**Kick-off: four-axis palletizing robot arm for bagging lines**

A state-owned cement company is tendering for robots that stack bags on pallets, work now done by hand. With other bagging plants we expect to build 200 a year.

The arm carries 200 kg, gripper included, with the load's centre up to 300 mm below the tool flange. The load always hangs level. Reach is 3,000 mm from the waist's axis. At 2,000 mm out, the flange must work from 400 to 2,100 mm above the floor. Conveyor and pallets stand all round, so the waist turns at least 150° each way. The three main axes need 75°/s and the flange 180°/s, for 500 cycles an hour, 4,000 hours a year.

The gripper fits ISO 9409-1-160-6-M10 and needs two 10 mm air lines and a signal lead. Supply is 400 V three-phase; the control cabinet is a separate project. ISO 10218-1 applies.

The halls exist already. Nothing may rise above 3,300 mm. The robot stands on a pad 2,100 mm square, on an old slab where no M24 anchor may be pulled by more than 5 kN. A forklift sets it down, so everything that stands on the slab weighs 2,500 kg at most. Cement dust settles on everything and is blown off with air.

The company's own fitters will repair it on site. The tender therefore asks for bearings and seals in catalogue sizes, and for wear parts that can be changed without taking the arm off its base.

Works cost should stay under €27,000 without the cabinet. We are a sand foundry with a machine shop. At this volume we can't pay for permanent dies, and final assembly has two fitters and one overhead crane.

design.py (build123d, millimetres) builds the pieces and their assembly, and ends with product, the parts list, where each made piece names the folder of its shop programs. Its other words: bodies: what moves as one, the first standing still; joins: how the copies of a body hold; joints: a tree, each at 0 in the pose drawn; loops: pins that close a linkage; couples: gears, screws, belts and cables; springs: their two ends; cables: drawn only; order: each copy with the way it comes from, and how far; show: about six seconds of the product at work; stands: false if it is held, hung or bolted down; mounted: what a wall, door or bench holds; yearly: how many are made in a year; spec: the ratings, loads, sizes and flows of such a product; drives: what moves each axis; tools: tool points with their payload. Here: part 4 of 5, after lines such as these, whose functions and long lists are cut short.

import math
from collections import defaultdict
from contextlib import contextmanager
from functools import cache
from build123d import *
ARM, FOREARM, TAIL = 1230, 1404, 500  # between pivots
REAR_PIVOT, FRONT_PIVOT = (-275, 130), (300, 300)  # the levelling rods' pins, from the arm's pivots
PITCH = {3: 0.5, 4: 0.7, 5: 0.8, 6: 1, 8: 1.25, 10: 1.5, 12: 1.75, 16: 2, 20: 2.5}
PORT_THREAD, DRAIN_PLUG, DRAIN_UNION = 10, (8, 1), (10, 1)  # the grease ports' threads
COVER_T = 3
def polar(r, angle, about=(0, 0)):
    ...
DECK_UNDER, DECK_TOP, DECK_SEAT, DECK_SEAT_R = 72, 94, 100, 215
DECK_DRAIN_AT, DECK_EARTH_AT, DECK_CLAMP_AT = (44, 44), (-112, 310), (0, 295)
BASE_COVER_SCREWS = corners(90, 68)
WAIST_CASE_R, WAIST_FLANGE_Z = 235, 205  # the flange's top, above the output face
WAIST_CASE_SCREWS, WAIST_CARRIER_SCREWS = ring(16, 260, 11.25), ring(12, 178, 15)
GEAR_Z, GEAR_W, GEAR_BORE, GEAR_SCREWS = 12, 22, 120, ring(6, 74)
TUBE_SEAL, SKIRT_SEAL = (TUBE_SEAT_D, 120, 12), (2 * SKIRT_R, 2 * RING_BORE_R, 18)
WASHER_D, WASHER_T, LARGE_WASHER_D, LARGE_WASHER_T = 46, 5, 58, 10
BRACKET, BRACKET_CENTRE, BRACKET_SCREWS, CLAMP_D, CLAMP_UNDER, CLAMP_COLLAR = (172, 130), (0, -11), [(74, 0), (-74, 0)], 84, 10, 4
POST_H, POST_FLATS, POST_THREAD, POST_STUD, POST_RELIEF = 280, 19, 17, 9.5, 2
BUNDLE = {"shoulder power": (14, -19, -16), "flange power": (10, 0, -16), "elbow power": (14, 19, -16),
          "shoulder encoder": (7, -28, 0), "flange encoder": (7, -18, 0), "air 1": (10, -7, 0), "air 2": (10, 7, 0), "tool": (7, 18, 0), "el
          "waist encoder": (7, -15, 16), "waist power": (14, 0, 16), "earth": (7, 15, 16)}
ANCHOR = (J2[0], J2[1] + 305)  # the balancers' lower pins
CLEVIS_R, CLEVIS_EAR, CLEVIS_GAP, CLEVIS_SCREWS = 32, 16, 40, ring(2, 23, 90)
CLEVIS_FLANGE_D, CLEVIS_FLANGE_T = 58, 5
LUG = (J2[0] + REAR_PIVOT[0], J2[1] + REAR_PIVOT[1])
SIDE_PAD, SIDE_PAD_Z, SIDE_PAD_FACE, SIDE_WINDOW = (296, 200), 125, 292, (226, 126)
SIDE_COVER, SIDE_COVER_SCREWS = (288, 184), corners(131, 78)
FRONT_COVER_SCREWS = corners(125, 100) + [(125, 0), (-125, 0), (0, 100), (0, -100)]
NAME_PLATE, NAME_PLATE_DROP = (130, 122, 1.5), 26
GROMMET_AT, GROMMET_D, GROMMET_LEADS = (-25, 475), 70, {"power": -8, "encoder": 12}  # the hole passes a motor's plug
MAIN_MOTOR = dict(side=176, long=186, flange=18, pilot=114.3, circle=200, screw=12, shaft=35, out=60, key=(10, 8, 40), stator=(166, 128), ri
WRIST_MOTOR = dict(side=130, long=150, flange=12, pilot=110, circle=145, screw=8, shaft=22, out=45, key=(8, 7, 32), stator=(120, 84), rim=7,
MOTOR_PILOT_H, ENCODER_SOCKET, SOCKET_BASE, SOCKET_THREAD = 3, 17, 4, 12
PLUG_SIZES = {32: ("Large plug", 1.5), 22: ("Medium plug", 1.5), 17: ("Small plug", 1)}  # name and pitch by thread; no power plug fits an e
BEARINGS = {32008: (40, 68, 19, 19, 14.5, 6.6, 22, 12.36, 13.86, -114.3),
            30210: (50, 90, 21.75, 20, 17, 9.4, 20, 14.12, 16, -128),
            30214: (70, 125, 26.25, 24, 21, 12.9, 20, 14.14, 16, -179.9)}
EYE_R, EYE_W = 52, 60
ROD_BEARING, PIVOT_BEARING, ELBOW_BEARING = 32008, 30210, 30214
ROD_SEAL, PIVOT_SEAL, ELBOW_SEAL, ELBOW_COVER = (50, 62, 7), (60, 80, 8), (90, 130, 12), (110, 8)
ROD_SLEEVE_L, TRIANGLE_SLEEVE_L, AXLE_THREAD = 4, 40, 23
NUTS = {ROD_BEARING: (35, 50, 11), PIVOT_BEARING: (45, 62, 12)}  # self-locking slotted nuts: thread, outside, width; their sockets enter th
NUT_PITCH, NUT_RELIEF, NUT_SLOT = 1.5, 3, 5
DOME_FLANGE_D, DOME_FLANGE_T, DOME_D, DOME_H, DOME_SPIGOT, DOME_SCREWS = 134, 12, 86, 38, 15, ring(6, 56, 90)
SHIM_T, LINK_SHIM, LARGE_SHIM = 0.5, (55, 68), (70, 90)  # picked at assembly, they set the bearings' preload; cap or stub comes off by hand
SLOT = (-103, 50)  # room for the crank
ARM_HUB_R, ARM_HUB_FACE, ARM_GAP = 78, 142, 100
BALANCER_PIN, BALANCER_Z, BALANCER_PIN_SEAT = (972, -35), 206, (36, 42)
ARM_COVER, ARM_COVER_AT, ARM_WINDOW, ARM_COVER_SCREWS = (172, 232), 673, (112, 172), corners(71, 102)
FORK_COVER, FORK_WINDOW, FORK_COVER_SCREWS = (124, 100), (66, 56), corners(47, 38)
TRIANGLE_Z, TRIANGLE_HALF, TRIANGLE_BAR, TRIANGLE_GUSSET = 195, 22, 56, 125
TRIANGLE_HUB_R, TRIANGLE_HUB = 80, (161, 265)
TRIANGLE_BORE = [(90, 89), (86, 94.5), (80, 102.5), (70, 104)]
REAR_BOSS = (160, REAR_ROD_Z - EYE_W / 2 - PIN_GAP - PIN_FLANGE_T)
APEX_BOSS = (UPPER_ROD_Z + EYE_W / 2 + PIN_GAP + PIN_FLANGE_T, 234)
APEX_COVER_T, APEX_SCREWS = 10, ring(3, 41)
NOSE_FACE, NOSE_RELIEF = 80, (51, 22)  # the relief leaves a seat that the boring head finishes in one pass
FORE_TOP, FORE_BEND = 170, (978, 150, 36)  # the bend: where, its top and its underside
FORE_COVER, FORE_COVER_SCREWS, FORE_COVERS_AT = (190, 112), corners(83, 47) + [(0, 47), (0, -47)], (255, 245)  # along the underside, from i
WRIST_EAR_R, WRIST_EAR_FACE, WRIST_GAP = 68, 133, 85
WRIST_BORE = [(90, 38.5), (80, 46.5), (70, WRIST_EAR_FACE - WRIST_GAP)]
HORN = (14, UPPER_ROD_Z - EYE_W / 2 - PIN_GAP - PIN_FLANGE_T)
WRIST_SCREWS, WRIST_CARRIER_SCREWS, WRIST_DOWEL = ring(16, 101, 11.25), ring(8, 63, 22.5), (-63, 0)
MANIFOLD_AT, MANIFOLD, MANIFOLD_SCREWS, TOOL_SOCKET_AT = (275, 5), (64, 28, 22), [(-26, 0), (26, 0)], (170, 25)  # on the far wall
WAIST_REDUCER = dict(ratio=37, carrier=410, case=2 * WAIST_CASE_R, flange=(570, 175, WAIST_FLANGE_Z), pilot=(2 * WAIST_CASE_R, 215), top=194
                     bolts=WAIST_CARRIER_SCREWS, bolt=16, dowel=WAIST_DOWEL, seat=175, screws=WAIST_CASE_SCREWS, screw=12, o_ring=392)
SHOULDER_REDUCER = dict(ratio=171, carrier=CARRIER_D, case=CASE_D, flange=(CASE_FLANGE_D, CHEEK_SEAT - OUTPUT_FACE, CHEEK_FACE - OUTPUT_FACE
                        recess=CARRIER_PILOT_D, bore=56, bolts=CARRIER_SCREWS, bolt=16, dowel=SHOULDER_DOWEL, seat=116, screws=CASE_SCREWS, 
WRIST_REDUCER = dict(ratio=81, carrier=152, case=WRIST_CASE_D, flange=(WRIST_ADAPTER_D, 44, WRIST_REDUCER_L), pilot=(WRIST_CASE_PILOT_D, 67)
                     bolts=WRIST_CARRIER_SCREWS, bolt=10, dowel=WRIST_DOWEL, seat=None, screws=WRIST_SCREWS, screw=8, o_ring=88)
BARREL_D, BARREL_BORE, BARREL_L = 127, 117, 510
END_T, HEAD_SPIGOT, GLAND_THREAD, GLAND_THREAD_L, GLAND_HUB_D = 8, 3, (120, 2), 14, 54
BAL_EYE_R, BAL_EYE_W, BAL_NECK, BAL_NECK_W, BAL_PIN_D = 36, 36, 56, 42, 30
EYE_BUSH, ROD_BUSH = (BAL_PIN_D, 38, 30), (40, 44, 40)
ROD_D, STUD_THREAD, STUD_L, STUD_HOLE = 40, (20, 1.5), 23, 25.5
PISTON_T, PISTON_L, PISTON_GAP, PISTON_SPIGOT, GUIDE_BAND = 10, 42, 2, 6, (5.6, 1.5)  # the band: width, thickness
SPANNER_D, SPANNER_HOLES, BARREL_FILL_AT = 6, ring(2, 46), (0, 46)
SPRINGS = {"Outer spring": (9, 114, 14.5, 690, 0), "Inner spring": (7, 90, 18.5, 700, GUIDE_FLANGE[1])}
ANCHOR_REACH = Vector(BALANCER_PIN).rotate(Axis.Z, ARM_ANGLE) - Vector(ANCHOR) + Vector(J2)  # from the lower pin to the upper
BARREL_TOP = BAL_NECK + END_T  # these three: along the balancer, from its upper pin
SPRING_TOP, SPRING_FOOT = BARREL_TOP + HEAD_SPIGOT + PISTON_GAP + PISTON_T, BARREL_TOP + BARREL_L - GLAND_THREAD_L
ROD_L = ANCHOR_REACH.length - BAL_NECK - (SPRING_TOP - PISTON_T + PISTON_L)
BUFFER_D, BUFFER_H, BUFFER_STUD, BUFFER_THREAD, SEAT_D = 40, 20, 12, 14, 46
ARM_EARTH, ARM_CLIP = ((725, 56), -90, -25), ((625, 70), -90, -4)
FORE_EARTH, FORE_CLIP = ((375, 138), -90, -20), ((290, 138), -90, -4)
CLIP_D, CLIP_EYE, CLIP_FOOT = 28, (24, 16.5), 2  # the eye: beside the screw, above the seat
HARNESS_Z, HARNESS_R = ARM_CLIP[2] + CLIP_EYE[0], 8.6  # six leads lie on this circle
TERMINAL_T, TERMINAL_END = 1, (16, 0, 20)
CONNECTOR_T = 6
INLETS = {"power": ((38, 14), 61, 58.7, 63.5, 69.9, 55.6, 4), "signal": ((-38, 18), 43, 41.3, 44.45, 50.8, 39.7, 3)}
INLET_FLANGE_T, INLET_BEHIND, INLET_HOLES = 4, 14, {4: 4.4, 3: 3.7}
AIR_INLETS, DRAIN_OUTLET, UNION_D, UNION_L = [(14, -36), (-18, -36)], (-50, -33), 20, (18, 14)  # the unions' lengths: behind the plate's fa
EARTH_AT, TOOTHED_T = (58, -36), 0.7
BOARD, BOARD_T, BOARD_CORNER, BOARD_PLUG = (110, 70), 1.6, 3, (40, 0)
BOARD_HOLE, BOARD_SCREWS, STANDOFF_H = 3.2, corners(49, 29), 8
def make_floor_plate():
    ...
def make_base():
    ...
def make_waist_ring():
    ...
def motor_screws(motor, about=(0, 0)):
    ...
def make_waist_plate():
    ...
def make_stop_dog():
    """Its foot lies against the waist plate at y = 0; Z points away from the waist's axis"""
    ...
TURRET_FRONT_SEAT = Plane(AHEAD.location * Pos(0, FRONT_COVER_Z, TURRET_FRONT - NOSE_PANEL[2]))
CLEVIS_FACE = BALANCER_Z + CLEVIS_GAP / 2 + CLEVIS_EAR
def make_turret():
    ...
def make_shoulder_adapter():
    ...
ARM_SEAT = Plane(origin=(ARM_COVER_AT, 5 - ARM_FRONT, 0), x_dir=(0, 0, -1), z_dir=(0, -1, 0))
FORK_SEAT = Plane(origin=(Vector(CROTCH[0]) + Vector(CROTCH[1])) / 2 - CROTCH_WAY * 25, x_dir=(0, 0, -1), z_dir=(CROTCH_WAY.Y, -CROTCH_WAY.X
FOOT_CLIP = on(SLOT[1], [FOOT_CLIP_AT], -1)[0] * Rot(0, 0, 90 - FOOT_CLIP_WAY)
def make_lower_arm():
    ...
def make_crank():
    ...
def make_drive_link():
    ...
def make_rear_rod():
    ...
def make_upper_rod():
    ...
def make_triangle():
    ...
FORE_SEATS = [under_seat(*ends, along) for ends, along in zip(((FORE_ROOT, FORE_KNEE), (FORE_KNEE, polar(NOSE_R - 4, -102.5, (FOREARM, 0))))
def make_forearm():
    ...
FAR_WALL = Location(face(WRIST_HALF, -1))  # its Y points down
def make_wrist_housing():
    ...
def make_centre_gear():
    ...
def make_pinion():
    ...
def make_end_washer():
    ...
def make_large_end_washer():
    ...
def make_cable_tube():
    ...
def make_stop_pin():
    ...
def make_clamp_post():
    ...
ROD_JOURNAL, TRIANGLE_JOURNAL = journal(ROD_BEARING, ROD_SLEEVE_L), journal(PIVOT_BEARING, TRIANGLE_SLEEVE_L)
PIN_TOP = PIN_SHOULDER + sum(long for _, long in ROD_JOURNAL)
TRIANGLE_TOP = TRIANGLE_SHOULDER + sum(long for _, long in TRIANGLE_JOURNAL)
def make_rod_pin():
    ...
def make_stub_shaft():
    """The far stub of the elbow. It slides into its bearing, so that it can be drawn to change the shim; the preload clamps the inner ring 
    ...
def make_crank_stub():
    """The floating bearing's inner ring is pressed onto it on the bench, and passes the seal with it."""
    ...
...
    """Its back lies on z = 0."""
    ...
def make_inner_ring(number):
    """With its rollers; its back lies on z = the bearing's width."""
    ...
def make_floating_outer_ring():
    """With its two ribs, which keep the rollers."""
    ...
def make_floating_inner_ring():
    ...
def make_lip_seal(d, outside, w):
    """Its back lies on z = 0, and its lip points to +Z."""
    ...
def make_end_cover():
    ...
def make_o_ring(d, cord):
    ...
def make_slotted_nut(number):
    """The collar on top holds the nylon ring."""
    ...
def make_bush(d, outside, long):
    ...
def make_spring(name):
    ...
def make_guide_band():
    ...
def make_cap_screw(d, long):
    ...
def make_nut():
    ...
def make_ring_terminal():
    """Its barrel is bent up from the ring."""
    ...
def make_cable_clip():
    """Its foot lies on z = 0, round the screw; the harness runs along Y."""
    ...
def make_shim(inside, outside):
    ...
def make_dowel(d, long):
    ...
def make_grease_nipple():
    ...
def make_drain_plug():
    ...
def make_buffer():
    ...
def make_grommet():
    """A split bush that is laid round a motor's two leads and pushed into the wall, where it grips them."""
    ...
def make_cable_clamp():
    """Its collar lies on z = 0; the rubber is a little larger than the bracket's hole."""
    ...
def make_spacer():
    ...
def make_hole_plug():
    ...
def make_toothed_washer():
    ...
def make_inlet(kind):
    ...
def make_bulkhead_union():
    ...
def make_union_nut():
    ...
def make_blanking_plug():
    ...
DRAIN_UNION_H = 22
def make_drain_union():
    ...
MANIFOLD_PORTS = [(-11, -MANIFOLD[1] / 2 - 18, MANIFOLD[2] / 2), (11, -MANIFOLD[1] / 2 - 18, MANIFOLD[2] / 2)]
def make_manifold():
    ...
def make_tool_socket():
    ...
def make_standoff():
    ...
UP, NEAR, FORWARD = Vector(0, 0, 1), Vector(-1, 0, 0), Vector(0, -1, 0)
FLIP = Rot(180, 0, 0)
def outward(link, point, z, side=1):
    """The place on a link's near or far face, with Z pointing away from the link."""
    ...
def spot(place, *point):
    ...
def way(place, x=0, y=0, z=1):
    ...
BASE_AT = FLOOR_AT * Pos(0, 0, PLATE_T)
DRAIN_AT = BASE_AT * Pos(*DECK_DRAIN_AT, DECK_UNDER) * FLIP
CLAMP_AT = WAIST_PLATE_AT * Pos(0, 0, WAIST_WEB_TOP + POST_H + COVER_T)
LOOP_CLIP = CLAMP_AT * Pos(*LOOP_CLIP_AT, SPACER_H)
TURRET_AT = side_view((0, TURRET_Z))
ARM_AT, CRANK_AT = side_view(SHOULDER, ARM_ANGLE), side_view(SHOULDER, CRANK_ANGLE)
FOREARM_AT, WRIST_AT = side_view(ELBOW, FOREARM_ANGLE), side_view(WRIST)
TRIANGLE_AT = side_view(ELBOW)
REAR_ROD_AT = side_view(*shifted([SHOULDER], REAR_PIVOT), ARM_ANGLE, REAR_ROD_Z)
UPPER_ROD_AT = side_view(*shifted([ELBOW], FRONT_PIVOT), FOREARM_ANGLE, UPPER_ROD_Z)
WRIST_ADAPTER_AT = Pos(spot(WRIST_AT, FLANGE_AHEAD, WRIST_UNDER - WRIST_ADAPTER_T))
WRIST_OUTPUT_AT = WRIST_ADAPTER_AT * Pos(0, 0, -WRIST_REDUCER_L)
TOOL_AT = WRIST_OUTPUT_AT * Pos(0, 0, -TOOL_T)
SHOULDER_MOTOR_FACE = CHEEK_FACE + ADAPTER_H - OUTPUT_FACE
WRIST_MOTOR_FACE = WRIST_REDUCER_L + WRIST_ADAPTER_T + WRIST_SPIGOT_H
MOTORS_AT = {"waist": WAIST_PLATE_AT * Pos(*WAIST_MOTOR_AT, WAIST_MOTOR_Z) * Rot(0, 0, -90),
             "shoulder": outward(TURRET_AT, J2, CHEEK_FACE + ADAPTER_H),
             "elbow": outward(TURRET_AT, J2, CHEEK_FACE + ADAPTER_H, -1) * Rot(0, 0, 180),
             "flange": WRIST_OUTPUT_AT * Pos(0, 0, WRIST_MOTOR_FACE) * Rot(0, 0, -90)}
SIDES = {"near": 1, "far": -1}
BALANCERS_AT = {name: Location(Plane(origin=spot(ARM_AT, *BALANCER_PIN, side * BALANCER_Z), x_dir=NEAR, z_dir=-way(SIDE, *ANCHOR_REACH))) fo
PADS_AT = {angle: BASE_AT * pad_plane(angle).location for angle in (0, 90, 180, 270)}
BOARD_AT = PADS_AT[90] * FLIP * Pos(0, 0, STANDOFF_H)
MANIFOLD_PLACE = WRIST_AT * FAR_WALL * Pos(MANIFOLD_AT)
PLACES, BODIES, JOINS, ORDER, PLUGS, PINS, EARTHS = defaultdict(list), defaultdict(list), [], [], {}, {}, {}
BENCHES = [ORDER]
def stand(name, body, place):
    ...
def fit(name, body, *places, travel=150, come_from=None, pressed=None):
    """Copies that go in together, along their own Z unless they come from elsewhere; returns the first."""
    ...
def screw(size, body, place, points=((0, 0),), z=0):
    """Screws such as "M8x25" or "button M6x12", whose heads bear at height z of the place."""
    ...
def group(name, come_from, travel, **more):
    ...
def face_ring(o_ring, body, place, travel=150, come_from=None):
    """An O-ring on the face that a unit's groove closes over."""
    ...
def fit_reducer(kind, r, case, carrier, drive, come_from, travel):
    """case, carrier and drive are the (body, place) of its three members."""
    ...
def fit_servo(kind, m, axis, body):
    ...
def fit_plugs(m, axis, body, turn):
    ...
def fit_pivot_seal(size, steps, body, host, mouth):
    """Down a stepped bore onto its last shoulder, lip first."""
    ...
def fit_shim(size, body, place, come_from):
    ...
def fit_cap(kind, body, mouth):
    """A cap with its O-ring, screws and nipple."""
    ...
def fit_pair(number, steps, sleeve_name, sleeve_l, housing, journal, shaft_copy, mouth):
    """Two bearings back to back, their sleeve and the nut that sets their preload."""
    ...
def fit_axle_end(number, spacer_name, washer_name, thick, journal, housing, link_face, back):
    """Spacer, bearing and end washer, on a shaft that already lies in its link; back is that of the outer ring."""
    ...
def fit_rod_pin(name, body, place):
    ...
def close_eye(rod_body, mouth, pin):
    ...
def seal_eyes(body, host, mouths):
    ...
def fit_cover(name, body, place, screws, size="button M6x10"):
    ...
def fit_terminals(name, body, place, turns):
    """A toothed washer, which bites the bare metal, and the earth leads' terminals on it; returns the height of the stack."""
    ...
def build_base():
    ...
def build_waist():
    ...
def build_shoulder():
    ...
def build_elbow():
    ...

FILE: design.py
def build_wrist():
    ears = [outward(WRIST_AT, (0, 0), WRIST_EAR_FACE, side) for side in SIDES.values()]
    motor, output = MOTORS_AT["flange"], WRIST_OUTPUT_AT
    with group("wrist", FORWARD, 250):
        housing = fit("Wrist housing", "wrist", WRIST_AT)
        for ear in ears:
            fit_pivot_seal(PIVOT_SEAL, WRIST_BORE, "wrist", housing, ear)
        with group("wrist motor", -UP, 300):
            fit("Wrist adapter", "wrist", WRIST_ADAPTER_AT)
            fit("Grease nipple", "wrist", WRIST_ADAPTER_AT * WRIST_FILL_PORT, travel=30)
            face_ring(motor_ring(WRIST_MOTOR), "wrist", motor)
            fit_servo("Wrist", WRIST_MOTOR, "flange", "wrist")
            screw("M8x25", "wrist", motor, motor_screws(WRIST_MOTOR), WRIST_MOTOR["flange"])
        face_ring(case_ring(WRIST_REDUCER), "wrist", WRIST_ADAPTER_AT * FLIP)
        fit_reducer("Wrist", WRIST_REDUCER, ("wrist", output), ("flange", output), ("flange rotor", motor * Pos(0, 0, -WRIST_MOTOR_FACE)), -UP, 150)
        screw("M8x60", "wrist", output * FLIP, WRIST_SCREWS, -WRIST_REDUCER["flange"][1])
        face_ring(carrier_ring(WRIST_REDUCER), "flange", output, come_from=-UP)
        with group("tool flange", -UP, 150):
            fit("Tool flange", "flange", TOOL_AT)
            fit("Drain plug", "flange", TOOL_AT * WRIST_DRAIN_PORT, travel=30)
        screw("M10x25", "flange", TOOL_AT * FLIP, WRIST_CARRIER_SCREWS, -11)
        fit_plugs(WRIST_MOTOR, "flange", "wrist", 180)
        fit_rod_pin("horn", "wrist", outward(WRIST_AT, FRONT_PIVOT, HORN[1]))
        fit("Air manifold", "wrist", MANIFOLD_PLACE)
        screw("M6x35", "wrist", MANIFOLD_PLACE, MANIFOLD_SCREWS, MANIFOLD[2])
        fit("Tool socket", "wrist", WRIST_AT * FAR_WALL * Pos(TOOL_SOCKET_AT))
    fit("Wrist shaft", "forearm", WRIST_AT, travel=300)
    for ear, side in zip(ears, SIDES.values()):
        back = ear * Pos(0, 0, -DOME_SPIGOT - SHIM_T)
        fit_axle_end(PIVOT_BEARING, "Wrist spacer", "Large end washer", LARGE_WASHER_T, "forearm", "wrist", outward(WRIST_AT, (0, 0), NOSE_FACE, side), back)
        fit_shim(LARGE_SHIM, "wrist", back, way(ear))
        fit_cap("Dome cap", "wrist", ear)


def build_levelling():
    apex, horn = outward(UPPER_ROD_AT, (0, 0), EYE_W / 2, -1), outward(UPPER_ROD_AT, (FOREARM, 0), EYE_W / 2)
    with group("upper rod", NEAR, 200):
        seal_eyes("upper rod", fit("Upper rod", "upper rod", UPPER_ROD_AT), [apex, horn])
    close_eye("upper rod", horn, "horn")
    hub, cover = outward(TRIANGLE_AT, (0, 0), TRIANGLE_HUB[1]), outward(TRIANGLE_AT, FRONT_PIVOT, APEX_BOSS[1])
    with group("triangle", NEAR, 200):
        triangle = fit("Triangle", "triangle", TRIANGLE_AT * Pos(0, 0, TRIANGLE_Z))
        fit_pivot_seal(PIVOT_SEAL, TRIANGLE_BORE, "triangle", triangle, hub)
        fit_rod_pin("apex", "triangle", outward(TRIANGLE_AT, FRONT_PIVOT, -APEX_BOSS[0], -1))
        fit_rod_pin("heel", "triangle", outward(TRIANGLE_AT, REAR_PIVOT, REAR_BOSS[1]))
        fit("Apex cover", "triangle", cover)
        screw("M6x12", "triangle", cover, APEX_SCREWS, APEX_COVER_T - 6.5)
    fit_pair(PIVOT_BEARING, TRIANGLE_BORE, "Triangle sleeve", TRIANGLE_SLEEVE_L, "triangle", "arm", "Triangle shaft-1", hub)
    fit_cap("Dome cap", "triangle", hub)
    close_eye("upper rod", apex, "apex")
    fit_rod_pin("lug", "turret", outward(TURRET_AT, LUG, REAR_BOSS[1]))
    eyes = [outward(REAR_ROD_AT, (x, 0), EYE_W / 2) for x in (0, ARM)]
    with group("rear rod", NEAR, 200):
        seal_eyes("rear rod", fit("Rear rod", "rear rod", REAR_ROD_AT), eyes)
    for eye, pin in zip(eyes, ("lug", "heel")):
        close_eye("rear rod", eye, pin)


def build_balancer(name, side):
    at, barrel, piston = BALANCERS_AT[name], f"{name} barrel", f"{name} piston"
    down, rod_top = way(at), SPRING_TOP - PISTON_T + PISTON_L

    def fit_eye(kind, body, place, come_from):
        with group(f"{name} {kind}", come_from, 60):
            eye = fit(kind, body, place)
            fit("Eye bush", body, place * Pos(0, 0, -EYE_BUSH[2] / 2), pressed=eye)

    # It is closed under a press. A forked spacer under the lower eye bears its preload while it is hung on its upper pin and swung back into the clevis
    swing = {"at": list(at.position), "axis": list(NEAR), "angle": 14}
    with group(f"{name} balancer", NEAR * side, 200, turn=swing):
        JOINS.append([fit("Barrel", barrel, at * Pos(0, 0, BARREL_TOP)), fit("Barrel head", barrel, at * Pos(0, 0, BAL_NECK), come_from=-down), "weld"])
        fit("Grease nipple", barrel, at * Pos(*BARREL_FILL_AT, BAL_NECK) * FLIP, travel=30)
        with group(f"{name} piston", down, 560):
            fit("Piston rod", piston, at * Pos(0, 0, rod_top))
            fit("Piston", piston, at * Pos(0, 0, SPRING_TOP - PISTON_T), come_from=-down)
            BENCHES[-1].append({"put": [stand("Guide band", piston, at * Pos(0, 0, SPRING_TOP - PISTON_T))], "in_place": "wound"})
        for spring in SPRINGS:
            fit(spring, barrel, at * Pos(0, 0, SPRING_TOP), travel=560)
        fit("Guide sleeve", barrel, at * Pos(0, 0, SPRING_FOOT) * FLIP, travel=300, come_from=down)
        with group(f"{name} gland", down, 150):
            end = at * Pos(0, 0, BARREL_TOP + BARREL_L)
            gland = fit("Gland", barrel, end)
            fit("Rod bush", barrel, end * Pos(0, 0, END_T - ROD_BUSH[2]), pressed=gland)
        fit_eye("Upper eye", barrel, at * Rot(0, -90, 0), -down)
        fit_eye("Lower eye", piston, at * Pos(0, 0, ANCHOR_REACH.length) * Rot(0, 90, 0), down)
    end, ear = outward(ARM_AT, BALANCER_PIN, ARM_HUB_FACE + PIN_END, side), outward(TURRET_AT, ANCHOR, CLEVIS_FACE, side)
    fit("End washer", "arm", end)
    screw("button M10x20", "arm", end, z=WASHER_T)
    fit("Clevis pin", "turret", ear)
    screw("button M6x16", "turret", ear, CLEVIS_SCREWS, CLEVIS_FLANGE_T)


def build_covers():
    for angle in (0, 270):
        fit_cover("Base cover", "ground", PADS_AT[angle], BASE_COVER_SCREWS)
    with group("battery cover", way(PADS_AT[90]), 80):
        fit("Battery cover", "ground", PADS_AT[90])
        fit("Stand-off", "ground", *[PADS_AT[90] * FLIP * Pos(p) for p in BOARD_SCREWS], travel=30)
        fit("Battery board", "ground", BOARD_AT, travel=30)
        screw("button M3x6", "ground", BOARD_AT, BOARD_SCREWS, BOARD_T)
    screw("button M6x10", "ground", PADS_AT[90], BASE_COVER_SCREWS, COVER_T)
    back, front = PADS_AT[180] * FLIP, PADS_AT[180] * Pos(0, 0, CONNECTOR_T)
    with group("connector plate", way(front), 80):
        fit("Connector plate", "ground", PADS_AT[180])
        for kind, (at, *_, size) in INLETS.items():
            fit(f"{kind.capitalize()} inlet", "ground", front * Pos(at), travel=50)
            screw(f"button M{size}x10", "ground", front, inlet_screws(kind), INLET_FLANGE_T)
        drain = fit("Bulkhead union", "ground", *[front * Pos(p) for p in (DRAIN_OUTLET, *AIR_INLETS)], travel=50)
        fit("Union nut", "ground", *[back * Pos(x, -y) for x, y in (DRAIN_OUTLET, *AIR_INLETS)], travel=50)
        fit("Blanking plug", "ground", front * Pos(*DRAIN_OUTLET, UNION_L[1]), travel=30, pressed=drain)  # the union's collet holds it
        screw("M6x16", "ground", front, [EARTH_AT])
        earth = back * Pos(EARTH_AT[0], -EARTH_AT[1])
        fit("Earth nut", "ground", earth * Pos(0, 0, fit_terminals("stud", "ground", earth, (180, -90))), travel=50)
    screw("button M6x16", "ground", front, BASE_COVER_SCREWS)
    for side in SIDES.values():
        fit_cover("Side cover", "turret", outward(TURRET_AT, (0, SIDE_PAD_Z), SIDE_PAD_FACE, side), SIDE_COVER_SCREWS)
    seat = TURRET_AT * TURRET_FRONT_SEAT.location
    fit_cover("Front cover", "turret", seat, FRONT_COVER_SCREWS)
    JOINS.append([fit("Name plate", "turret", seat * Pos(0, -NAME_PLATE_DROP, COVER_T)), "Front cover-1", "glue"])
    fit_cover("Arm cover", "arm", ARM_AT * ARM_SEAT.location, ARM_COVER_SCREWS)
    fit_cover("Fork cover", "arm", ARM_AT * FORK_SEAT.location, FORK_COVER_SCREWS)
    for seat in FORE_SEATS:
        fit_cover("Forearm cover", "forearm", FOREARM_AT * seat.location, FORE_COVER_SCREWS, "button M6x12")


build_base()
build_waist()
build_shoulder()
build_elbow()
build_wrist()
build_levelling()
for name, side in SIDES.items():
    build_balancer(name, side)
build_covers()


# ================================================================ Harness

def through(body, place, point, heading):
    return [body, list(spot(place, *point)), list(way(place, *heading).normalized())]


def under_deck(lead):
    """Down through the deck's clamp, along the floor, up the waist's tube and through the turning clamp."""
    _, x, y = BUNDLE[lead]
    bend, level, back = 43, 28 + y, DECK_CLAMP_AT[1] - y
    return [through("ground", BASE_AT, (x, back, DECK_TOP + COVER_T + CLAMP_COLLAR), (0, 0, -1)), through("ground", BASE_AT, (x, back, level + bend), (0, 0, -1)),
            through("ground", BASE_AT, (x, back - bend, level), (0, -1, 0)), through("ground", BASE_AT, (x, y + bend, level), (0, -1, 0)),
            through("ground", BASE_AT, (x, y, level + bend), (0, 0, 1)), *[through("turret", CLAMP_AT, (x, y, z), (0, 0, 1)) for z in (-CLAMP_UNDER, CLAMP_COLLAR)]]


def at_inlet(kind, u, v, sense=-1):
    at = INLETS[kind][0]
    return through("ground", PADS_AT[180], (at[0] + u, at[1] + v, CONNECTOR_T - INLET_BEHIND), (0, 0, sense))


def at_union(at, sense=-1):
    return through("ground", PADS_AT[180], (*at, CONNECTOR_T - UNION_L[0]), (0, 0, sense))


def at_earth(name, k, sense):
    """sense is 1 where the lead leaves its terminal, -1 where it comes in."""
    return through("ground" if name in ("stud", "base") else name, EARTHS[name][k], TERMINAL_END, (0, 0, sense))


def to_waist_motor(lead, rise):
    """Over the near post, and down to the plug."""
    (_, start, y), (_, (x, _, z), _) = BUNDLE[f"waist {lead}"], PLUGS["waist", lead]
    return [through("turret", CLAMP_AT, ((start + x) / 2, y, rise), (-1, 0, 0)), through("turret", CLAMP_AT, (x - 5, y, -5), (0, 0, -1)), through("turret", Pos(), (x, 80, z), (0, 1, 0)), PLUGS["waist", lead]]


def to_shoulder(axis, lead, turns):
    """Aside under the crank, turns being its way there; out through the wall's grommet and in a hanging loop to the plug."""
    end, side, shift = PLUGS[axis, lead], 1 if axis == "shoulder" else -1, GROMMET_LEADS[lead]
    ahead, high, out = GROMMET_AT[0] + shift, GROMMET_AT[1], abs(end[1][0])
    return [*[through("turret", TURRET_AT, (x, y, side * z), (u, v, side * w)) for (x, y, z), (u, v, w) in turns], through("turret", TURRET_AT, (ahead, high, side * 170), (0, 0, side)),
            through("turret", TURRET_AT, (ahead, high, side * 260), (0, 0, side)), through("turret", TURRET_AT, (ahead + 35, high - 35, side * (400 + shift)), (0.6, -0.6, 0.5 * side)),
            through("turret", TURRET_AT, (100, high - 85, side * (out + 430) / 2), (1, 0, 0)), end]


POWER_TURNS = [((11, 350, 52), (-0.3, 0.6, 0.6)), ((-26, 415, 106), (-0.4, 0.85, 0.35))]
ENCODER_TURNS = [((-2, 330, 62), (0, 0.6, 0.8)), ((0, 405, 128), (-0.1, 1, 0.25))]


def over_the_shoulder(lead):
    """From the turret's clip in a loop of 350 mm to the clip in the arm's foot.

    The clips are 175 to 305 mm apart over the shoulder's range. The loop rolls on a radius of 55 mm or more, and stays 25 mm clear of the crank's boss.
    """
    u, v = in_the_bundle(lead)
    z = SLOT[1] - CLIP_EYE[1] + u
    return [through("turret", LOOP_CLIP, (CLIP_EYE[0] - u, 0, CLIP_EYE[1] + v), (0, -1, 0)), through("turret", TURRET_AT, (180, 318 + v, z - 13), (1, 0, 0.1)),
            through("turret", TURRET_AT, (240 - v, 392, z - 5), (-0.25, 1, 0.05)), through("arm", ARM_AT * FOOT_CLIP, (CLIP_EYE[0] - v, 0, CLIP_EYE[1] - u), (0, -1, 0))]


def in_the_bundle(lead):
    """Toward the near side, and toward the arm's back."""
    return polar(HARNESS_R, 60 * ["flange power", "flange encoder", "air 1", "earth", "air 2", "tool"].index(lead))


def up_the_arm(lead):
    """Behind the crank's boss, up the arm's hollow and through its clip, past the elbow's axis and into the forearm's clip."""
    u, v = in_the_bundle(lead)
    z, (arm_x, arm_y), (fore_x, fore_y) = HARNESS_Z + u, ARM_CLIP[0], FORE_CLIP[0]
    return [through("arm", ARM_AT, (20, 128 + v, z + 10), (1, 0, -0.05)), through("arm", ARM_AT, (300, 30 + v, z), (1, -0.2, 0)),
            through("arm", ARM_AT, (arm_x, arm_y - CLIP_EYE[1] + v, z), (1, 0, 0)), through("arm", ARM_AT, (900, v - 4, z), (1, 0, 0)), through("arm", ARM_AT, (1110, v - 4, z), (1, 0, 0)),
            through("forearm", FOREARM_AT, (140, 62 + v, z), (1, 0.35, 0)), through("forearm", FOREARM_AT, (fore_x, fore_y - CLIP_EYE[1] + v, z), (1, 0, 0))]


def to_wrist(lead, z):
    """On along the forearm, and side by side over its nose."""
    return [*over_the_shoulder(lead), *up_the_arm(lead), through("forearm", FOREARM_AT, (FORE_BEND[0], 95, z), (1, -0.1, 0)),
            through("forearm", FOREARM_AT, (FOREARM - 215, 52, z), (1, 0, 0)), through("forearm", FOREARM_AT, (FOREARM - 75, 88, z), (1, 0, 0))]


def to_manifold(port, high):
    """Past the wrist's motor, out of the front window and round to the far wall."""
    return [through("wrist", WRIST_AT, (80, high + 12, -68), (1, -0.35, -0.6)), through("wrist", WRIST_AT, (140, high, -92), (1, 0, 0)), through("wrist", WRIST_AT, (225, high, -92), (1, 0, 0)),
            through("wrist", WRIST_AT, (280, high + 5, -50), (0.6, 0.1, 0.8)), through("wrist", WRIST_AT, (345, high + 15, -34), (0.75, 0.25, -0.6)),
            through("wrist", WRIST_AT, (363, high + 36, -76), (0, 0.55, -1)), through("wrist", WRIST_AT, (326, high + 65, -131), (-0.9, -0.1, -0.4)), through("wrist", MANIFOLD_PLACE, port, (0, 1, 0))]


def cable(lead, start, points, crest=None):
    """crest: a point in the base over which it arches to the deck's clamp."""
    arch = [through("ground", BASE_AT, crest, (BUNDLE[lead][1] - crest[0], -40, 0))] if crest else []
    return {"d": BUNDLE[lead][0], "finish": "grey plastic" if "air" in lead else "black rubber", "through": [*start, *arch, *under_deck(lead), *points]}


def from_union(at, lead):
    """An air tube rises behind the deck's bracket, and arches over the power leads."""
    start, end, r = -at[0], BUNDLE[lead][1], 35
    return [at_union(at), *[through("ground", BASE_AT, ((start * (2 - k) + end * k) / 2, *polar(r, 90 * k, (DECK_CLAMP_AT[1] + r, 134))), (0, *polar(1, 90 + 90 * k))) for k in range(3)]]


def earth_lead(*points):
    return {"d": BUNDLE["earth"][0], "finish": "green plastic", "through": list(points)}


CABLES = [
    cable("waist power", [at_inlet("power", 4, 16)], to_waist_motor("power", 72), (-24, 330, 184)),
    cable("shoulder power", [at_inlet("power", 10, 0)], to_shoulder("shoulder", "power", POWER_TURNS), (-40, 350, 146)),
    cable("elbow power", [at_inlet("power", -6, 0)], to_shoulder("elbow", "power", POWER_TURNS), (-16, 342, 146)),
    cable("flange power", [at_inlet("power", -4, -14)],
          to_wrist("flange power", 28) + [through("wrist", WRIST_AT, (45, 64, 55), (1, -0.4, 0.5)), through("wrist", WRIST_AT, (105, 28, 90), (1, -0.4, 0.35)), PLUGS["flange", "power"]],
          (-16, 342, 134)),
    cable("waist encoder", [at_inlet("signal", 5, 10)], to_waist_motor("encoder", 48), (-4, 348, 164)),
    cable("shoulder encoder", [at_inlet("signal", 13, 4)], to_shoulder("shoulder", "encoder", ENCODER_TURNS), (-10, 340, 156)),
    cable("elbow encoder", [at_inlet("signal", -8, -8)], to_shoulder("elbow", "encoder", ENCODER_TURNS)),
    cable("flange encoder", [at_inlet("signal", 4, 0)], to_wrist("flange encoder", 14) + [PLUGS["flange", "encoder"]], (26, 344, 158)),
    cable("tool", [at_inlet("signal", -5, 2)],
          to_wrist("tool", 0) + [through("wrist", WRIST_AT, (80, 35, -45), (0.5, -0.7, -0.5)), through("wrist", WRIST_AT, (135, -18, -80), (1, -0.4, 0)),
                                 through("wrist", WRIST_AT * FAR_WALL, (*TOOL_SOCKET_AT, -15), (0, 0, 1))]),

    *[cable(lead, from_union(at, lead), to_wrist(lead, z) + to_manifold(port, high))
      for lead, at, z, port, high in zip(("air 1", "air 2"), AIR_INLETS, (-14, -28), MANIFOLD_PORTS, (40, 20))],
    earth_lead(at_inlet("power", 21, 10), through("ground", PADS_AT[180], (52, -6, -48), (-0.3, -1, -0.1)), at_earth("stud", 0, -1)),
    earth_lead(at_earth("stud", 1, 1), through("ground", BASE_AT, (-94, 348, 142), (-1, -0.4, 0.1)), at_earth("base", 0, -1)),
    earth_lead(at_earth("base", 1, 1), through("ground", BASE_AT, (-45, 262, 160), (1, 0, 0)), *under_deck("earth"), through("turret", CLAMP_AT, (75, 30, 55), (1, 0.1, 0)),
               through("turret", CLAMP_AT, (135, 20, -20), (0.1, -0.1, -1)), at_earth("turret", 0, -1)),
    earth_lead(at_earth("turret", 1, 1), through("turret", CLAMP_AT, (110, -40, -20), (-0.25, 0.1, 1)), through("turret", CLAMP_AT, (40, -30, 48), (-1, 0, 0.1)),
               *over_the_shoulder("earth"), *up_the_arm("earth")[:3], through("arm", ARM_AT, (675, 8, -8), (0.7, -0.3, -0.5)), at_earth("arm", 0, -1)),
    earth_lead(at_earth("arm", 1, 1), through("arm", ARM_AT, (790, -8, -5), (1, 0, 0.3)), *up_the_arm("earth")[3:], through("forearm", FOREARM_AT, (335, 90, 1), (0.7, -0.3, -0.6)), at_earth("forearm", 0, -1)),
    {"d": 5, "finish": "black rubber",
     "through": [through("ground", BOARD_AT, (*BOARD_PLUG, BOARD_T), (0, 0, 1)), *[through("ground", BASE_AT * Rot(0, 0, a), (262, 0, 170), (0, 1, 0)) for a in (28, 64)], at_inlet("signal", -10, 11, 1)]},
    {"d": 10, "finish": "grey plastic",
     "through": [through("ground", DRAIN_AT, (0, 0, DRAIN_UNION_H), (0, 0, 1)), *[through("ground", BASE_AT, (DECK_DRAIN_AT[0], y, 14), (0, 1, 0)) for y in (84, 300)],
                 through("ground", BASE_AT, (46, 348, 68), (0, 0, 1)), through("ground", BASE_AT, (49, 381, 101), (0.1, 1, 0)), at_union(DRAIN_OUTLET, 1)]},
]


# ================================================================ Product

def copies(name, piece):
    return [place * piece for place in PLACES[name]]


def thread(male, d, pitch, start, end, place=Pos()):
    """Along Z of the place."""
    return {"male": male, "d": d, "pitch": pitch, "from": list(spot(place, 0, 0, start)), "to": list(spot(place, 0, 0, end))}


def nut_thread(steps, top):
    d, long = steps[-1]
    return thread(True, d, NUT_PITCH, top, top - long)


def made(material, finish, *threads):
    return {"material": material, "finish": finish, **({"threads": list(threads)} if threads else {})}


def bought(name, material, finish, grams, *threads):
    return {"bought": name, "material": material, "finish": finish, "grams": grams, **({"threads": list(threads)} if threads else {})}


def servo_pieces(kind, m, name, grams):
    plugs = [thread(True, d, PLUG_SIZES[d][1], 0, SOCKET_THREAD, seat) for d, seat in zip((m["socket"], ENCODER_SOCKET), sockets(m))]
    parts = {"frame": ("aluminium", BLACK, plugs[0]), "stator": ("electrical steel and copper", "copper"), "rotor": ("steel and magnets", "ground steel", thread(False, 10, 1.5, -m["out"], 22 - m["out"])),
             "bearing": ("bearing steel 100Cr6", "ground steel"), "brake": ("steel", "zinc steel"), "encoder": ("aluminium", "green plastic"), "cover": ("aluminium", BLACK, plugs[1])}
    return {f"{kind} servo {part}": bought(name, material, finish, g, *threads) for (part, (material, finish, *threads)), g in zip(parts.items(), grams)}


def reducer_pieces(kind, name, finish, grams, case=(), carrier=(), drive=()):
    parts = {"case": (finish, *case), "carrier": (finish, *carrier), "input": ("ground steel", *drive), "bearing": ("ground steel",), "disc": ("ground steel",)}
    return {f"{kind} reducer {part}": bought(name, "steel", look, g, *threads) for (part, (look, *threads)), g in zip(parts.items(), grams)}


def bearing_pieces(number, *grams):
    name = "taper roller bearing {}, {} x {} x {}".format(number, *BEARINGS[number][:3])
    return {f"Bearing {number} {part} ring": bought(name, "bearing steel 100Cr6", "ground steel", g) for part, g in zip(("outer", "inner"), grams)}


def tapped_at(d, points, start, end):
    return [thread(False, d, PITCH[d], start, end, Pos(p)) for p in points]


YELLOW, GREY, BLUE, BLACK = "#f0ac1c paint", "#5a5e64 paint", "#1688cc paint", "#151515 paint"
# The irons are GJL-250 and GJS-500, stress-relieved; the A356 is aged to T6 before it is milled; the 42CrMo4 comes quenched and tempered
IRON, DUCTILE, ALLOY, STEEL, C45, CRMO = "cast iron", "ductile iron", "aluminium A356", "mild steel S235", "steel C45", "alloy steel 42CrMo4"
ACETAL = "acetal (POM)"
MADE = {
    "Floor plate": made(STEEL, BLUE), "Base": made(IRON, GREY), "Waist ring": made(STEEL, YELLOW), "Waist plate": made(IRON, YELLOW), "Turret": made(IRON, YELLOW),
    "Shoulder adapter": made(IRON, YELLOW), "Lower arm": made(DUCTILE, YELLOW), "Crank": made(DUCTILE, YELLOW), "Drive link": made(DUCTILE, YELLOW),
    "Rear rod": made(DUCTILE, YELLOW), "Upper rod": made(DUCTILE, YELLOW), "Triangle": made(DUCTILE, YELLOW), "Forearm": made(ALLOY, YELLOW), "Wrist housing": made(ALLOY, YELLOW),
    "Centre gear": made("case-hardening steel 16MnCr5", "ground steel"), "Pinion": made("case-hardening steel 16MnCr5", "ground steel"), "End washer": made(C45, "blackened steel"),
    "Cable tube": made(STEEL, "blackened steel"), "Stop pin": made(STEEL, "blackened steel"), "Stop dog": made(C45, "blackened steel"),
    "Clamp post": made(STEEL, "zinc steel", thread(True, 8, PITCH[8], -POST_RELIEF, -POST_STUD)),
    "Rod pin": made(CRMO, YELLOW, nut_thread(ROD_JOURNAL, PIN_TOP)), "Triangle shaft": made(CRMO, YELLOW, nut_thread(TRIANGLE_JOURNAL, TRIANGLE_TOP)),
    "Stub shaft": made(CRMO, YELLOW), "Crank stub": made(CRMO, "ground steel"), "Link shaft": made(CRMO, "ground steel"), "Wrist shaft": made(CRMO, "ground steel"),
    "Link spacer": made(C45, "ground steel"), "Wrist spacer": made(C45, "ground steel"), "Large end washer": made(C45, "blackened steel"),
    "Rod sleeve": made(C45, "blackened steel"), "Triangle sleeve": made(C45, "blackened steel"),
    "Pivot cap": made(C45, "blackened steel"), "Dome cap": made("aluminium 6061-T6", YELLOW), "Apex cover": made("aluminium 6061-T6", YELLOW),
    "Wrist adapter": made("aluminium 6061-T6", YELLOW), "Tool flange": made(C45, YELLOW),
    "Upper eye": made(C45, BLACK, thread(False, *STUD_THREAD, BAL_NECK, BAL_NECK - STUD_HOLE, Plane.YZ.location)) | {"folder": "balancer_eye"},
    "Lower eye": made(C45, YELLOW, thread(False, *STUD_THREAD, BAL_NECK, BAL_NECK - STUD_HOLE, Plane.YZ.location)) | {"folder": "balancer_eye"},
    "Barrel": made(STEEL, YELLOW, thread(False, *GLAND_THREAD, BARREL_L, BARREL_L - GLAND_THREAD_L - 3)),
    "Barrel head": made(STEEL, YELLOW, thread(True, *STUD_THREAD, -3, -STUD_L)),
    "Gland": made(C45, YELLOW, thread(True, *GLAND_THREAD, -4, -GLAND_THREAD_L)),
    "Piston": made(IRON, "cast iron", thread(False, *STUD_THREAD, PISTON_L, PISTON_L - STUD_HOLE)),
    "Piston rod": made(C45, "chrome", thread(True, *STUD_THREAD, -3, -STUD_L), thread(True, *STUD_THREAD, ROD_L + 3, ROD_L + STUD_L)),
    **{name: made("spring steel", "blackened steel") for name in SPRINGS}, "Guide sleeve": made(ACETAL, "white plastic"),
    "Balancer pin": made(CRMO, YELLOW), "Clevis pin": made(CRMO, YELLOW),
    "Base cover": made(STEEL, GREY), "Battery cover": made(STEEL, GREY), "Connector plate": made(STEEL, GREY), "Side cover": made(STEEL, YELLOW), "Front cover": made(STEEL, YELLOW),
    "Cable bracket": made(STEEL, "zinc steel"), "Arm cover": made(STEEL, YELLOW), "Fork cover": made(STEEL, YELLOW), "Forearm cover": made(STEEL, YELLOW),
    "Name plate": made("aluminium 5052-H32", BLACK), "Battery board": made("FR4", "green plastic"),
}
BOUGHT = {
    **servo_pieces("Main", MAIN_MOTOR, "AC servo motor 400 V 5.5 kW, 35 N m, 88 peak, 1500 rpm rated, 3000 top, 176 frame, 24 V brake of 55 N m, shaft seal, absolute encoder, thermal protector", (5200, 6900, 5200, 370, 3100, 150, 550)),
    **servo_pieces("Wrist", WRIST_MOTOR, "AC servo motor 400 V 2 kW, 9.6 N m, 24 peak, 2000 rpm rated, 3000 top, 130 frame, 24 V brake of 12 N m, shaft seal, absolute encoder, thermal protector", (2300, 2800, 1700, 130, 900, 130, 280)),
    **reducer_pieces("Waist", "sealed hollow cycloidal reducer 37:1, 4900 N m, 12250 peak", "blackened steel", (42000, 81000, 9000, 4500, 9500),
                     case=tapped_at(12, WAIST_CASE_SCREWS, *WAIST_REDUCER["flange"][:0:-1]), drive=tapped_at(8, GEAR_SCREWS, WAIST_FLANGE_Z + GEAR_Z, WAIST_FLANGE_Z + GEAR_Z - 15)),
    **reducer_pieces("Shoulder", "sealed cycloidal reducer 171:1, 4500 N m, 11000 peak", "blackened steel", (20000, 33000, 2800, 1700, 3400)),
    **reducer_pieces("Wrist", "sealed cycloidal reducer 81:1, 620 N m, 1550 peak", GREY, (4000, 5200, 550, 250, 600), carrier=tapped_at(10, WRIST_CARRIER_SCREWS, 0, 18)),
    **bearing_pieces(ROD_BEARING, 89, 181), **bearing_pieces(PIVOT_BEARING, 178, 362), **bearing_pieces(ELBOW_BEARING, 412, 838),
    "Bearing NU214 outer ring": bought("cylindrical roller bearing without inner ring RNU 214, 83.5 x 125 x 24", "bearing steel 100Cr6", "ground steel", 850),
    "Bearing NU214 inner ring": bought("inner ring L 214, clearance C3, 70 x 83.5 x 24", "bearing steel 100Cr6", "ground steel", 300),
    **{"Seal {}x{}x{}".format(*size): bought("rotary shaft seal {} x {} x {}, type A, nbr".format(*size), "rubber", "black rubber", g)
       for size, g in ((ROD_SEAL, 15), (PIVOT_SEAL, 33), (ELBOW_SEAL, 135), (TUBE_SEAL, 80), (SKIRT_SEAL, 1100))},
    **{name: {"bought": "ORING " + name.split()[1]} for name in PLACES if name.startswith("O-ring")},
    **{name: {"bought": ("ISO7380 " if "button" in name else "ISO4762 ") + name.split()[-1], "finish": "blackened steel"} for name in PLACES if name.startswith("Screw")},
    "Screw M8x50": {"bought": "ISO4762 M8x50", "finish": YELLOW},  # painted with the waist ring
    **{name: {"bought": "ISO2338 " + name.split()[1]} for name in PLACES if name.startswith("Dowel")},
    **{f"Slotted nut M{d}": bought(f"self-locking slotted nut GUK {d} x 1.5, with nylon ring", "zinc steel", "zinc steel", g, thread(False, d, NUT_PITCH, 0, wide))
       for (d, _, wide), g in zip(NUTS.values(), (70, 115))},
    "End cover": bought("sealing end cover 110 x 8, nbr", "rubber", "black rubber", 80),
    "Guide band": bought("piston guide tape 5.6 x 1.5, bronze-filled PTFE, cut to length from the roll", "PTFE", "#6b4a2b plastic", 9) | {"flexible": True},
    "Eye bush": bought("sintered bronze bush 30 x 38 x 30", "sintered bronze", "bronze", 85),
    "Rod bush": bought("wrapped plain bush 40 x 44 x 40, PTFE lined", "bronze", "bronze", 80),
    "Grease nipple": bought("cone-head lubricating nipple M6", "zinc steel", "zinc steel", 3.1, thread(True, 6, 1, -5.5, 0)),
    "Drain plug": bought("taper screw plug M8x1, DIN 906", "zinc steel", "zinc steel", 2.4, thread(True, *DRAIN_PLUG, -8, 0)),
    "Drain union": bought("push-in union M10x1 with sealing coat, for 10 mm tube", "brass", "nickel", 28, thread(True, *DRAIN_UNION, -8, 0)),
    "Blanking plug": bought("push-in blanking plug 10 mm", ACETAL, "black plastic", 3.5),
    "Buffer": bought("polyurethane stop buffer 40 x 20, 90 Shore A, with stud M8 x 12", "polyurethane rubber", "#e2b23c plastic", 48, thread(True, 8, PITCH[8], -BUFFER_STUD, 0)),
    **{"Shim {}x{}".format(*size): bought("shim ring {} x {} x 0.5, DIN 988".format(*size), "steel", "steel", g) for size, g in ((LINK_SHIM, 4.8), (LARGE_SHIM, 9.7))},
    "Cable clip": bought("rubber-lined pipe clip 28 x 15, DIN 3016", "zinc steel and rubber", "black rubber", 16),
    "Grommet": bought("split push-in cable grommet 70, for leads of 14 and 7", "rubber", "black rubber", 110),
    "Hole plug": bought("push-in sealing plug for an 8 mm hole", "rubber", "grey rubber", 0.9),
    "Cable clamp": bought("split push-in cable clamp 84, for 12 leads", "rubber", "black rubber", 85),
    "Spacer": bought("spacer sleeve 6.4 x 12 x 45", "zinc steel", "zinc steel", 29),
    "Toothed washer": bought("toothed lock washer 6.4, DIN 6797 A", "zinc steel", "zinc steel", 0.3),
    **{name: bought(f"angled circular plug M{d}, keyed, {use}", "aluminium", BLACK, g, thread(False, d, pitch, 0, SOCKET_THREAD))
       for (d, (name, pitch)), use, g in zip(PLUG_SIZES.items(), ("power, 6 poles, 500 V 46 A", "power, 6 poles, 500 V 16 A", "signal, 12 poles, 60 V 3 A"), (140, 55, 35))},
    "Power inlet": bought("flanged circular connector MS3102, shell 40, 29 poles, 500 V 46 A", "aluminium", "#4a5238 paint", 220),
    "Signal inlet": bought("flanged circular connector MS3102, shell 28, 37 poles, 250 V 10 A", "aluminium", "#4a5238 paint", 110),
    "Bulkhead union": bought("bulkhead push-in union for 10 mm tube", "brass", "nickel", 45, thread(True, UNION_D, 1, -UNION_L[0], 0)),
    "Union nut": bought("hex lock nut M20x1", "brass", "nickel", 5, thread(False, UNION_D, 1, 0, 3)),
    "Air manifold": bought("two-way air manifold with push-in ports for 10 mm tube", "aluminium", "aluminium", 130),
    "Tool socket": bought("panel socket M12 A, 8 pins, 30 V 2 A, thread M16x1.5", "brass", "nickel", 21, thread(True, 16, 1.5, -15, 0)),
    "Ring terminal": bought("angled ring terminal M6, 6 mm2", "copper", "tin", 5),
    "Earth nut": {"bought": "ISO4032 M6"}, "Nut M6": {"bought": "ISO4032 M6"},
    "Stand-off": bought("male-female hexagon standoff M3 x 8 + 3", "brass", "brass", 1.6, thread(True, 3, 0.5, -COVER_T, 0), thread(False, 3, 0.5, STANDOFF_H, STANDOFF_H - 6)),
}


def hinge(name, on_body, moves, at, axis=NEAR, **more):
    return {"name": name, "type": "hinge", "on": on_body, "moves": moves, "at": list(at), "axis": list(axis), **more}


def loop(a, b, at):
    return {"between": [a, b], "at": list(at), "axis": list(NEAR)}


def drive(axis, kind, number, rated, peak, speed):
    return {"joint": axis, "by": [f"{kind} servo stator-{number}", f"{kind} servo rotor-{number}"], "rated": rated, "peak": peak, "speed": speed, "brake": True}


def geared(follows, axis, kind, number, ratio):
    return {"follows": follows, "drive": axis, "ratio": ratio, "between": [f"{kind} reducer input-{number}", f"{kind} reducer carrier-{number}"], "unit": True}


if __name__ == "__main__":
    assembly = Compound(children=[
        *copies("Floor plate", make_floor_plate()),  # Floor plate
        *copies("Base", make_base()),  # Base
        *copies("Waist ring", make_waist_ring()),  # Waist ring
        *copies("Waist plate", make_waist_plate()),  # Waist plate
        *copies("Turret", make_turret()),  # Turret
        *copies("Shoulder adapter", make_shoulder_adapter()),  # Shoulder adapter
        *copies("Lower arm", make_lower_arm()),  # Lower arm
        *copies("Crank", make_crank()),  # Crank
        *copies("Drive link", make_drive_link()),  # Drive link
        *copies("Rear rod", make_rear_rod()),  # Rear rod
        *copies("Upper rod", make_upper_rod()),  # Upper rod
        *copies("Triangle", make_triangle()),  # Triangle
        *copies("Forearm", make_forearm()),  # Forearm
        *copies("Wrist housing", make_wrist_housing()),  # Wrist housing
        *copies("Centre gear", make_centre_gear()),  # Centre gear
        *copies("Pinion", make_pinion()),  # Pinion
        *copies("End washer", make_end_washer()),  # End washer
        *copies("Large end washer", make_large_end_washer()),  # Large end washer
        *copies("Cable tube", make_cable_tube()),  # Cable tube
        *copies("Stop pin", make_stop_pin()),  # Stop pin
        *copies("Stop dog", make_stop_dog()),  # Stop dog
        *copies("Clamp post", make_clamp_post()),  # Clamp post
        *copies("Rod pin", make_rod_pin()),  # Rod pin
        *copies("Triangle shaft", make_triangle_shaft()),  # Triangle shaft
        *copies("Stub shaft", make_stub_shaft()),  # Stub shaft
        *copies("Crank stub", make_crank_stub()),  # Crank stub
        *copies("Link shaft", make_link_shaft()),  # Link shaft
        *copies("Wrist shaft", make_wrist_shaft()),  # Wrist shaft
        *copies("Link spacer", make_link_spacer()),  # Link spacer
        *copies("Wrist spacer", make_wrist_spacer()),  # Wrist spacer
        *copies("Rod sleeve", make_rod_sleeve()),  # Rod sleeve
        *copies("Triangle sleeve", make_triangle_sleeve()),  # Triangle sleeve
        *copies("Pivot cap", make_pivot_cap()),  # Pivot cap
        *copies("Dome cap", make_dome_cap()),  # Dome cap
        *copies("Apex cover", make_apex_cover()),  # Apex cover
        *copies("Wrist adapter", make_wrist_adapter()),  # Wrist adapter
        *copies("Tool flange", make_tool_flange()),  # Tool flange
        *copies("Upper eye", make_balancer_eye()),  # Upper eye
        *copies("Lower eye", make_balancer_eye()),  # Lower eye
        *copies("Barrel", make_barrel()),  # Barrel
        *copies("Barrel head", make_barrel_head()),  # Barrel head
        *copies("Gland", make_gland()),  # Gland
        *copies("Piston", make_piston()),  # Piston
        *copies("Piston rod", make_piston_rod()),  # Piston rod
        *copies("Outer spring", make_spring("Outer spring")),  # Outer spring
        *copies("Inner spring", make_spring("Inner spring")),  # Inner spring
        *copies("Guide sleeve", make_guide_sleeve()),  # Guide sleeve
        *copies("Balancer pin", make_balancer_pin()),  # Balancer pin
        *copies("Clevis pin", make_clevis_pin()),  # Clevis pin
        *copies("Base cover", make_base_cover()),  # Base cover
        *copies("Battery cover", make_battery_cover()),  # Battery cover
        *copies("Connector plate", make_connector_plate()),  # Connector plate
        *copies("Side cover", make_side_cover()),  # Side cover
        *copies("Front cover", make_front_cover()),  # Front cover
        *copies("Cable bracket", make_cable_bracket()),  # Cable bracket
        *copies("Arm cover", make_arm_cover()),  # Arm cover
        *copies("Fork cover", make_fork_cover()),  # Fork cover
        *copies("Forearm cover", make_forearm_cover()),  # Forearm cover
        *copies("Name plate", make_name_plate()),  # Name plate
        *copies("Battery board", make_battery_board()),  # Battery board
        *copies("Main servo frame", make_servo_frame(MAIN_MOTOR)),  # Main servo frame
        *copies("Main servo stator", make_servo_stator(MAIN_MOTOR)),  # Main servo stator
        *copies("Main servo rotor", make_servo_rotor(MAIN_MOTOR)),  # Main servo rotor
        *copies("Main servo bearing", make_servo_bearing(MAIN_MOTOR)),  # Main servo bearing
        *copies("Main servo brake", make_servo_brake(MAIN_MOTOR)),  # Main servo brake
        *copies("Main servo encoder", make_servo_encoder(MAIN_MOTOR)),  # Main servo encoder
        *copies("Main servo cover", make_servo_cover(MAIN_MOTOR)),  # Main servo cover
        *copies("Wrist servo frame", make_servo_frame(WRIST_MOTOR)),  # Wrist servo frame
        *copies("Wrist servo stator", make_servo_stator(WRIST_MOTOR)),  # Wrist servo stator
        *copies("Wrist servo rotor", make_servo_rotor(WRIST_MOTOR)),  # Wrist servo rotor
        *copies("Wrist servo bearing", make_servo_bearing(WRIST_MOTOR)),  # Wrist servo bearing
        *copies("Wrist servo brake", make_servo_brake(WRIST_MOTOR)),  # Wrist servo brake
        *copies("Wrist servo encoder", make_servo_encoder(WRIST_MOTOR)),  # Wrist servo encoder
        *copies("Wrist servo cover", make_servo_cover(WRIST_MOTOR)),  # Wrist servo cover
        *copies("Waist reducer case", make_reducer_case(WAIST_REDUCER)),  # Waist reducer case
        *copies("Waist reducer carrier", make_reducer_carrier(WAIST_REDUCER)),  # Waist reducer carrier
        *copies("Waist reducer input", make_waist_input()),  # Waist reducer input
        *copies("Waist reducer bearing", make_main_bearing(WAIST_REDUCER)),  # Waist reducer bearing
        *copies("Waist reducer disc", make_cycloid_disc(WAIST_REDUCER)),  # Waist reducer disc
        *copies("Shoulder reducer case", make_reducer_case(SHOULDER_REDUCER)),  # Shoulder reducer case
        *copies("Shoulder reducer carrier", make_reducer_carrier(SHOULDER_REDUCER)),  # Shoulder reducer carrier
        *copies("Shoulder reducer input", make_reducer_input(SHOULDER_REDUCER, MAIN_MOTOR, SHOULDER_MOTOR_FACE)),  # Shoulder reducer input
        *copies("Shoulder reducer bearing", make_main_bearing(SHOULDER_REDUCER)),  # Shoulder reducer bearing
        *copies("Shoulder reducer disc", make_cycloid_disc(SHOULDER_REDUCER)),  # Shoulder reducer disc
        *copies("Wrist reducer case", make_reducer_case(WRIST_REDUCER)),  # Wrist reducer case
        *copies("Wrist reducer carrier", make_reducer_carrier(WRIST_REDUCER)),  # Wrist reducer carrier
        *copies("Wrist reducer input", make_reducer_input(WRIST_REDUCER, WRIST_MOTOR, WRIST_MOTOR_FACE)),  # Wrist reducer input
        *copies("Wrist reducer bearing", make_main_bearing(WRIST_REDUCER)),  # Wrist reducer bearing
        *copies("Wrist reducer disc", make_cycloid_disc(WRIST_REDUCER)),  # Wrist reducer disc
        *copies("Bearing 32008 outer ring", make_outer_ring(32008)),  # Bearing 32008 outer ring
        *copies("Bearing 32008 inner ring", make_inner_ring(32008)),  # Bearing 32008 inner ring
        *copies("Bearing 30210 outer ring", make_outer_ring(30210)),  # Bearing 30210 outer ring
        *copies("Bearing 30210 inner ring", make_inner_ring(30210)),  # Bearing 30210 inner ring
        *copies("Bearing 30214 outer ring", make_outer_ring(30214)),  # Bearing 30214 outer ring
        *copies("Bearing 30214 inner ring", make_inner_ring(30214)),  # Bearing 30214 inner ring
        *copies("Bearing NU214 outer ring", make_floating_outer_ring()),  # Bearing NU214 outer ring
        *copies("Bearing NU214 inner ring", make_floating_inner_ring()),  # Bearing NU214 inner ring
        *copies("Seal 50x62x7", make_lip_seal(50, 62, 7)),  # Seal 50x62x7
        *copies("Seal 60x80x8", make_lip_seal(60, 80, 8)),  # Seal 60x80x8
        *copies("Seal 90x130x12", make_lip_seal(90, 130, 12)),  # Seal 90x130x12
        *copies("Seal 100x120x12", make_lip_seal(100, 120, 12)),  # Seal 100x120x12
        *copies("Seal 700x740x18", make_lip_seal(700, 740, 18)),  # Seal 700x740x18
        *copies("Dowel 20x50", make_dowel(20, 50)),  # Dowel 20x50
        *copies("Dowel 16x45", make_dowel(16, 45)),  # Dowel 16x45
        *copies("Dowel 10x24", make_dowel(10, 24)),  # Dowel 10x24
        *copies("Slotted nut M35", make_slotted_nut(32008)),  # Slotted nut M35
        *copies("Slotted nut M45", make_slotted_nut(30210)),  # Slotted nut M45
        *copies("End cover", make_end_cover()),  # End cover
        *copies("Eye bush", make_bush(*EYE_BUSH)),  # Eye bush
        *copies("Rod bush", make_bush(*ROD_BUSH)),  # Rod bush
        *copies("Guide band", make_guide_band()),  # Guide band
        *copies("Grease nipple", make_grease_nipple()),  # Grease nipple
        *copies("Drain plug", make_drain_plug()),  # Drain plug
        *copies("Drain union", make_drain_union()),  # Drain union
        *copies("Blanking plug", make_blanking_plug()),  # Blanking plug
        *copies("Hole plug", make_hole_plug()),  # Hole plug
        *copies("Buffer", make_buffer()),  # Buffer
        *copies("Shim 55x68", make_shim(*LINK_SHIM)),  # Shim 55x68
        *copies("Shim 70x90", make_shim(*LARGE_SHIM)),  # Shim 70x90
        *copies("Cable clip", make_cable_clip()),  # Cable clip
        *copies("Grommet", make_grommet()),  # Grommet
        *copies("Cable clamp", make_cable_clamp()),  # Cable clamp
        *copies("Spacer", make_spacer()),  # Spacer
        *copies("Toothed washer", make_toothed_washer()),  # Toothed washer
        *copies("Large plug", make_plug(MAIN_MOTOR["socket"])),  # Large plug
        *copies("Medium plug", make_plug(WRIST_MOTOR["socket"])),  # Medium plug
        *copies("Small plug", make_plug(ENCODER_SOCKET)),  # Small plug
        *copies("Power inlet", make_inlet("power")),  # Power inlet
        *copies("Signal inlet", make_inlet("signal")),  # Signal inlet
        *copies("Bulkhead union", make_bulkhead_union()),  # Bulkhead union
        *copies("Union nut", make_union_nut()),  # Union nut
        *copies("Air manifold", make_manifold()),  # Air manifold
        *copies("Tool socket", make_tool_socket()),  # Tool socket
        *copies("Ring terminal", make_ring_terminal()),  # Ring terminal
        *copies("Earth nut", make_nut()),  # Earth nut
        *copies("Nut M6", make_nut()),  # Nut M6
        *copies("Stand-off", make_standoff()),  # Stand-off
        *copies("O-ring 65x1.5", make_o_ring(65, 1.5)),  # O-ring 65x1.5
        *copies("O-ring 86x2", make_o_ring(86, 2)),  # O-ring 86x2
        *copies("O-ring 88x2.5", make_o_ring(88, 2.5)),  # O-ring 88x2.5
        *copies("O-ring 114x2", make_o_ring(114, 2)),  # O-ring 114x2
        *copies("O-ring 118x2", make_o_ring(118, 2)),  # O-ring 118x2
        *copies("O-ring 184x2", make_o_ring(184, 2)),  # O-ring 184x2
        *copies("O-ring 270x2.5", make_o_ring(270, 2.5)),  # O-ring 270x2.5
        *copies("O-ring 334x2", make_o_ring(334, 2)),  # O-ring 334x2
        *copies("O-ring 392x2.5", make_o_ring(392, 2.5)),  # O-ring 392x2.5
        *copies("O-ring 474x2", make_o_ring(474, 2)),  # O-ring 474x2
        *copies("Screw M6x12", make_cap_screw(6, 12)),  # Screw M6x12
        *copies("Screw M6x16", make_cap_screw(6, 16)),  # Screw M6x16
        *copies("Screw M6x35", make_cap_screw(6, 35)),  # Screw M6x35
        *copies("Screw M6x60", make_cap_screw(6, 60)),  # Screw M6x60
        *copies("Screw M8x16", make_cap_screw(8, 16)),  # Screw M8x16
        *copies("Screw M8x25", make_cap_screw(8, 25)),  # Screw M8x25
        *copies("Screw M8x50", make_cap_screw(8, 50)),  # Screw M8x50
        *copies("Screw M8x60", make_cap_screw(8, 60)),  # Screw M8x60
        *copies("Screw M10x20", make_cap_screw(10, 20)),  # Screw M10x20
        *copies("Screw M10x25", make_cap_screw(10, 25)),  # Screw M10x25
        *copies("Screw M12x35", make_cap_screw(12, 35)),  # Screw M12x35
        *copies("Screw M12x60", make_cap_screw(12, 60)),  # Screw M12x60
        *copies("Screw M12x70", make_cap_screw(12, 70)),  # Screw M12x70
        *copies("Screw M16x50", make_cap_screw(16, 50)),  # Screw M16x50
        *copies("Screw M16x60", make_cap_screw(16, 60)),  # Screw M16x60
        *copies("Screw M16x140", make_cap_screw(16, 140)),  # Screw M16x140
        *copies("Screw M16x200", make_cap_screw(16, 200)),  # Screw M16x200
        *copies("Screw M20x80", make_cap_screw(20, 80)),  # Screw M20x80
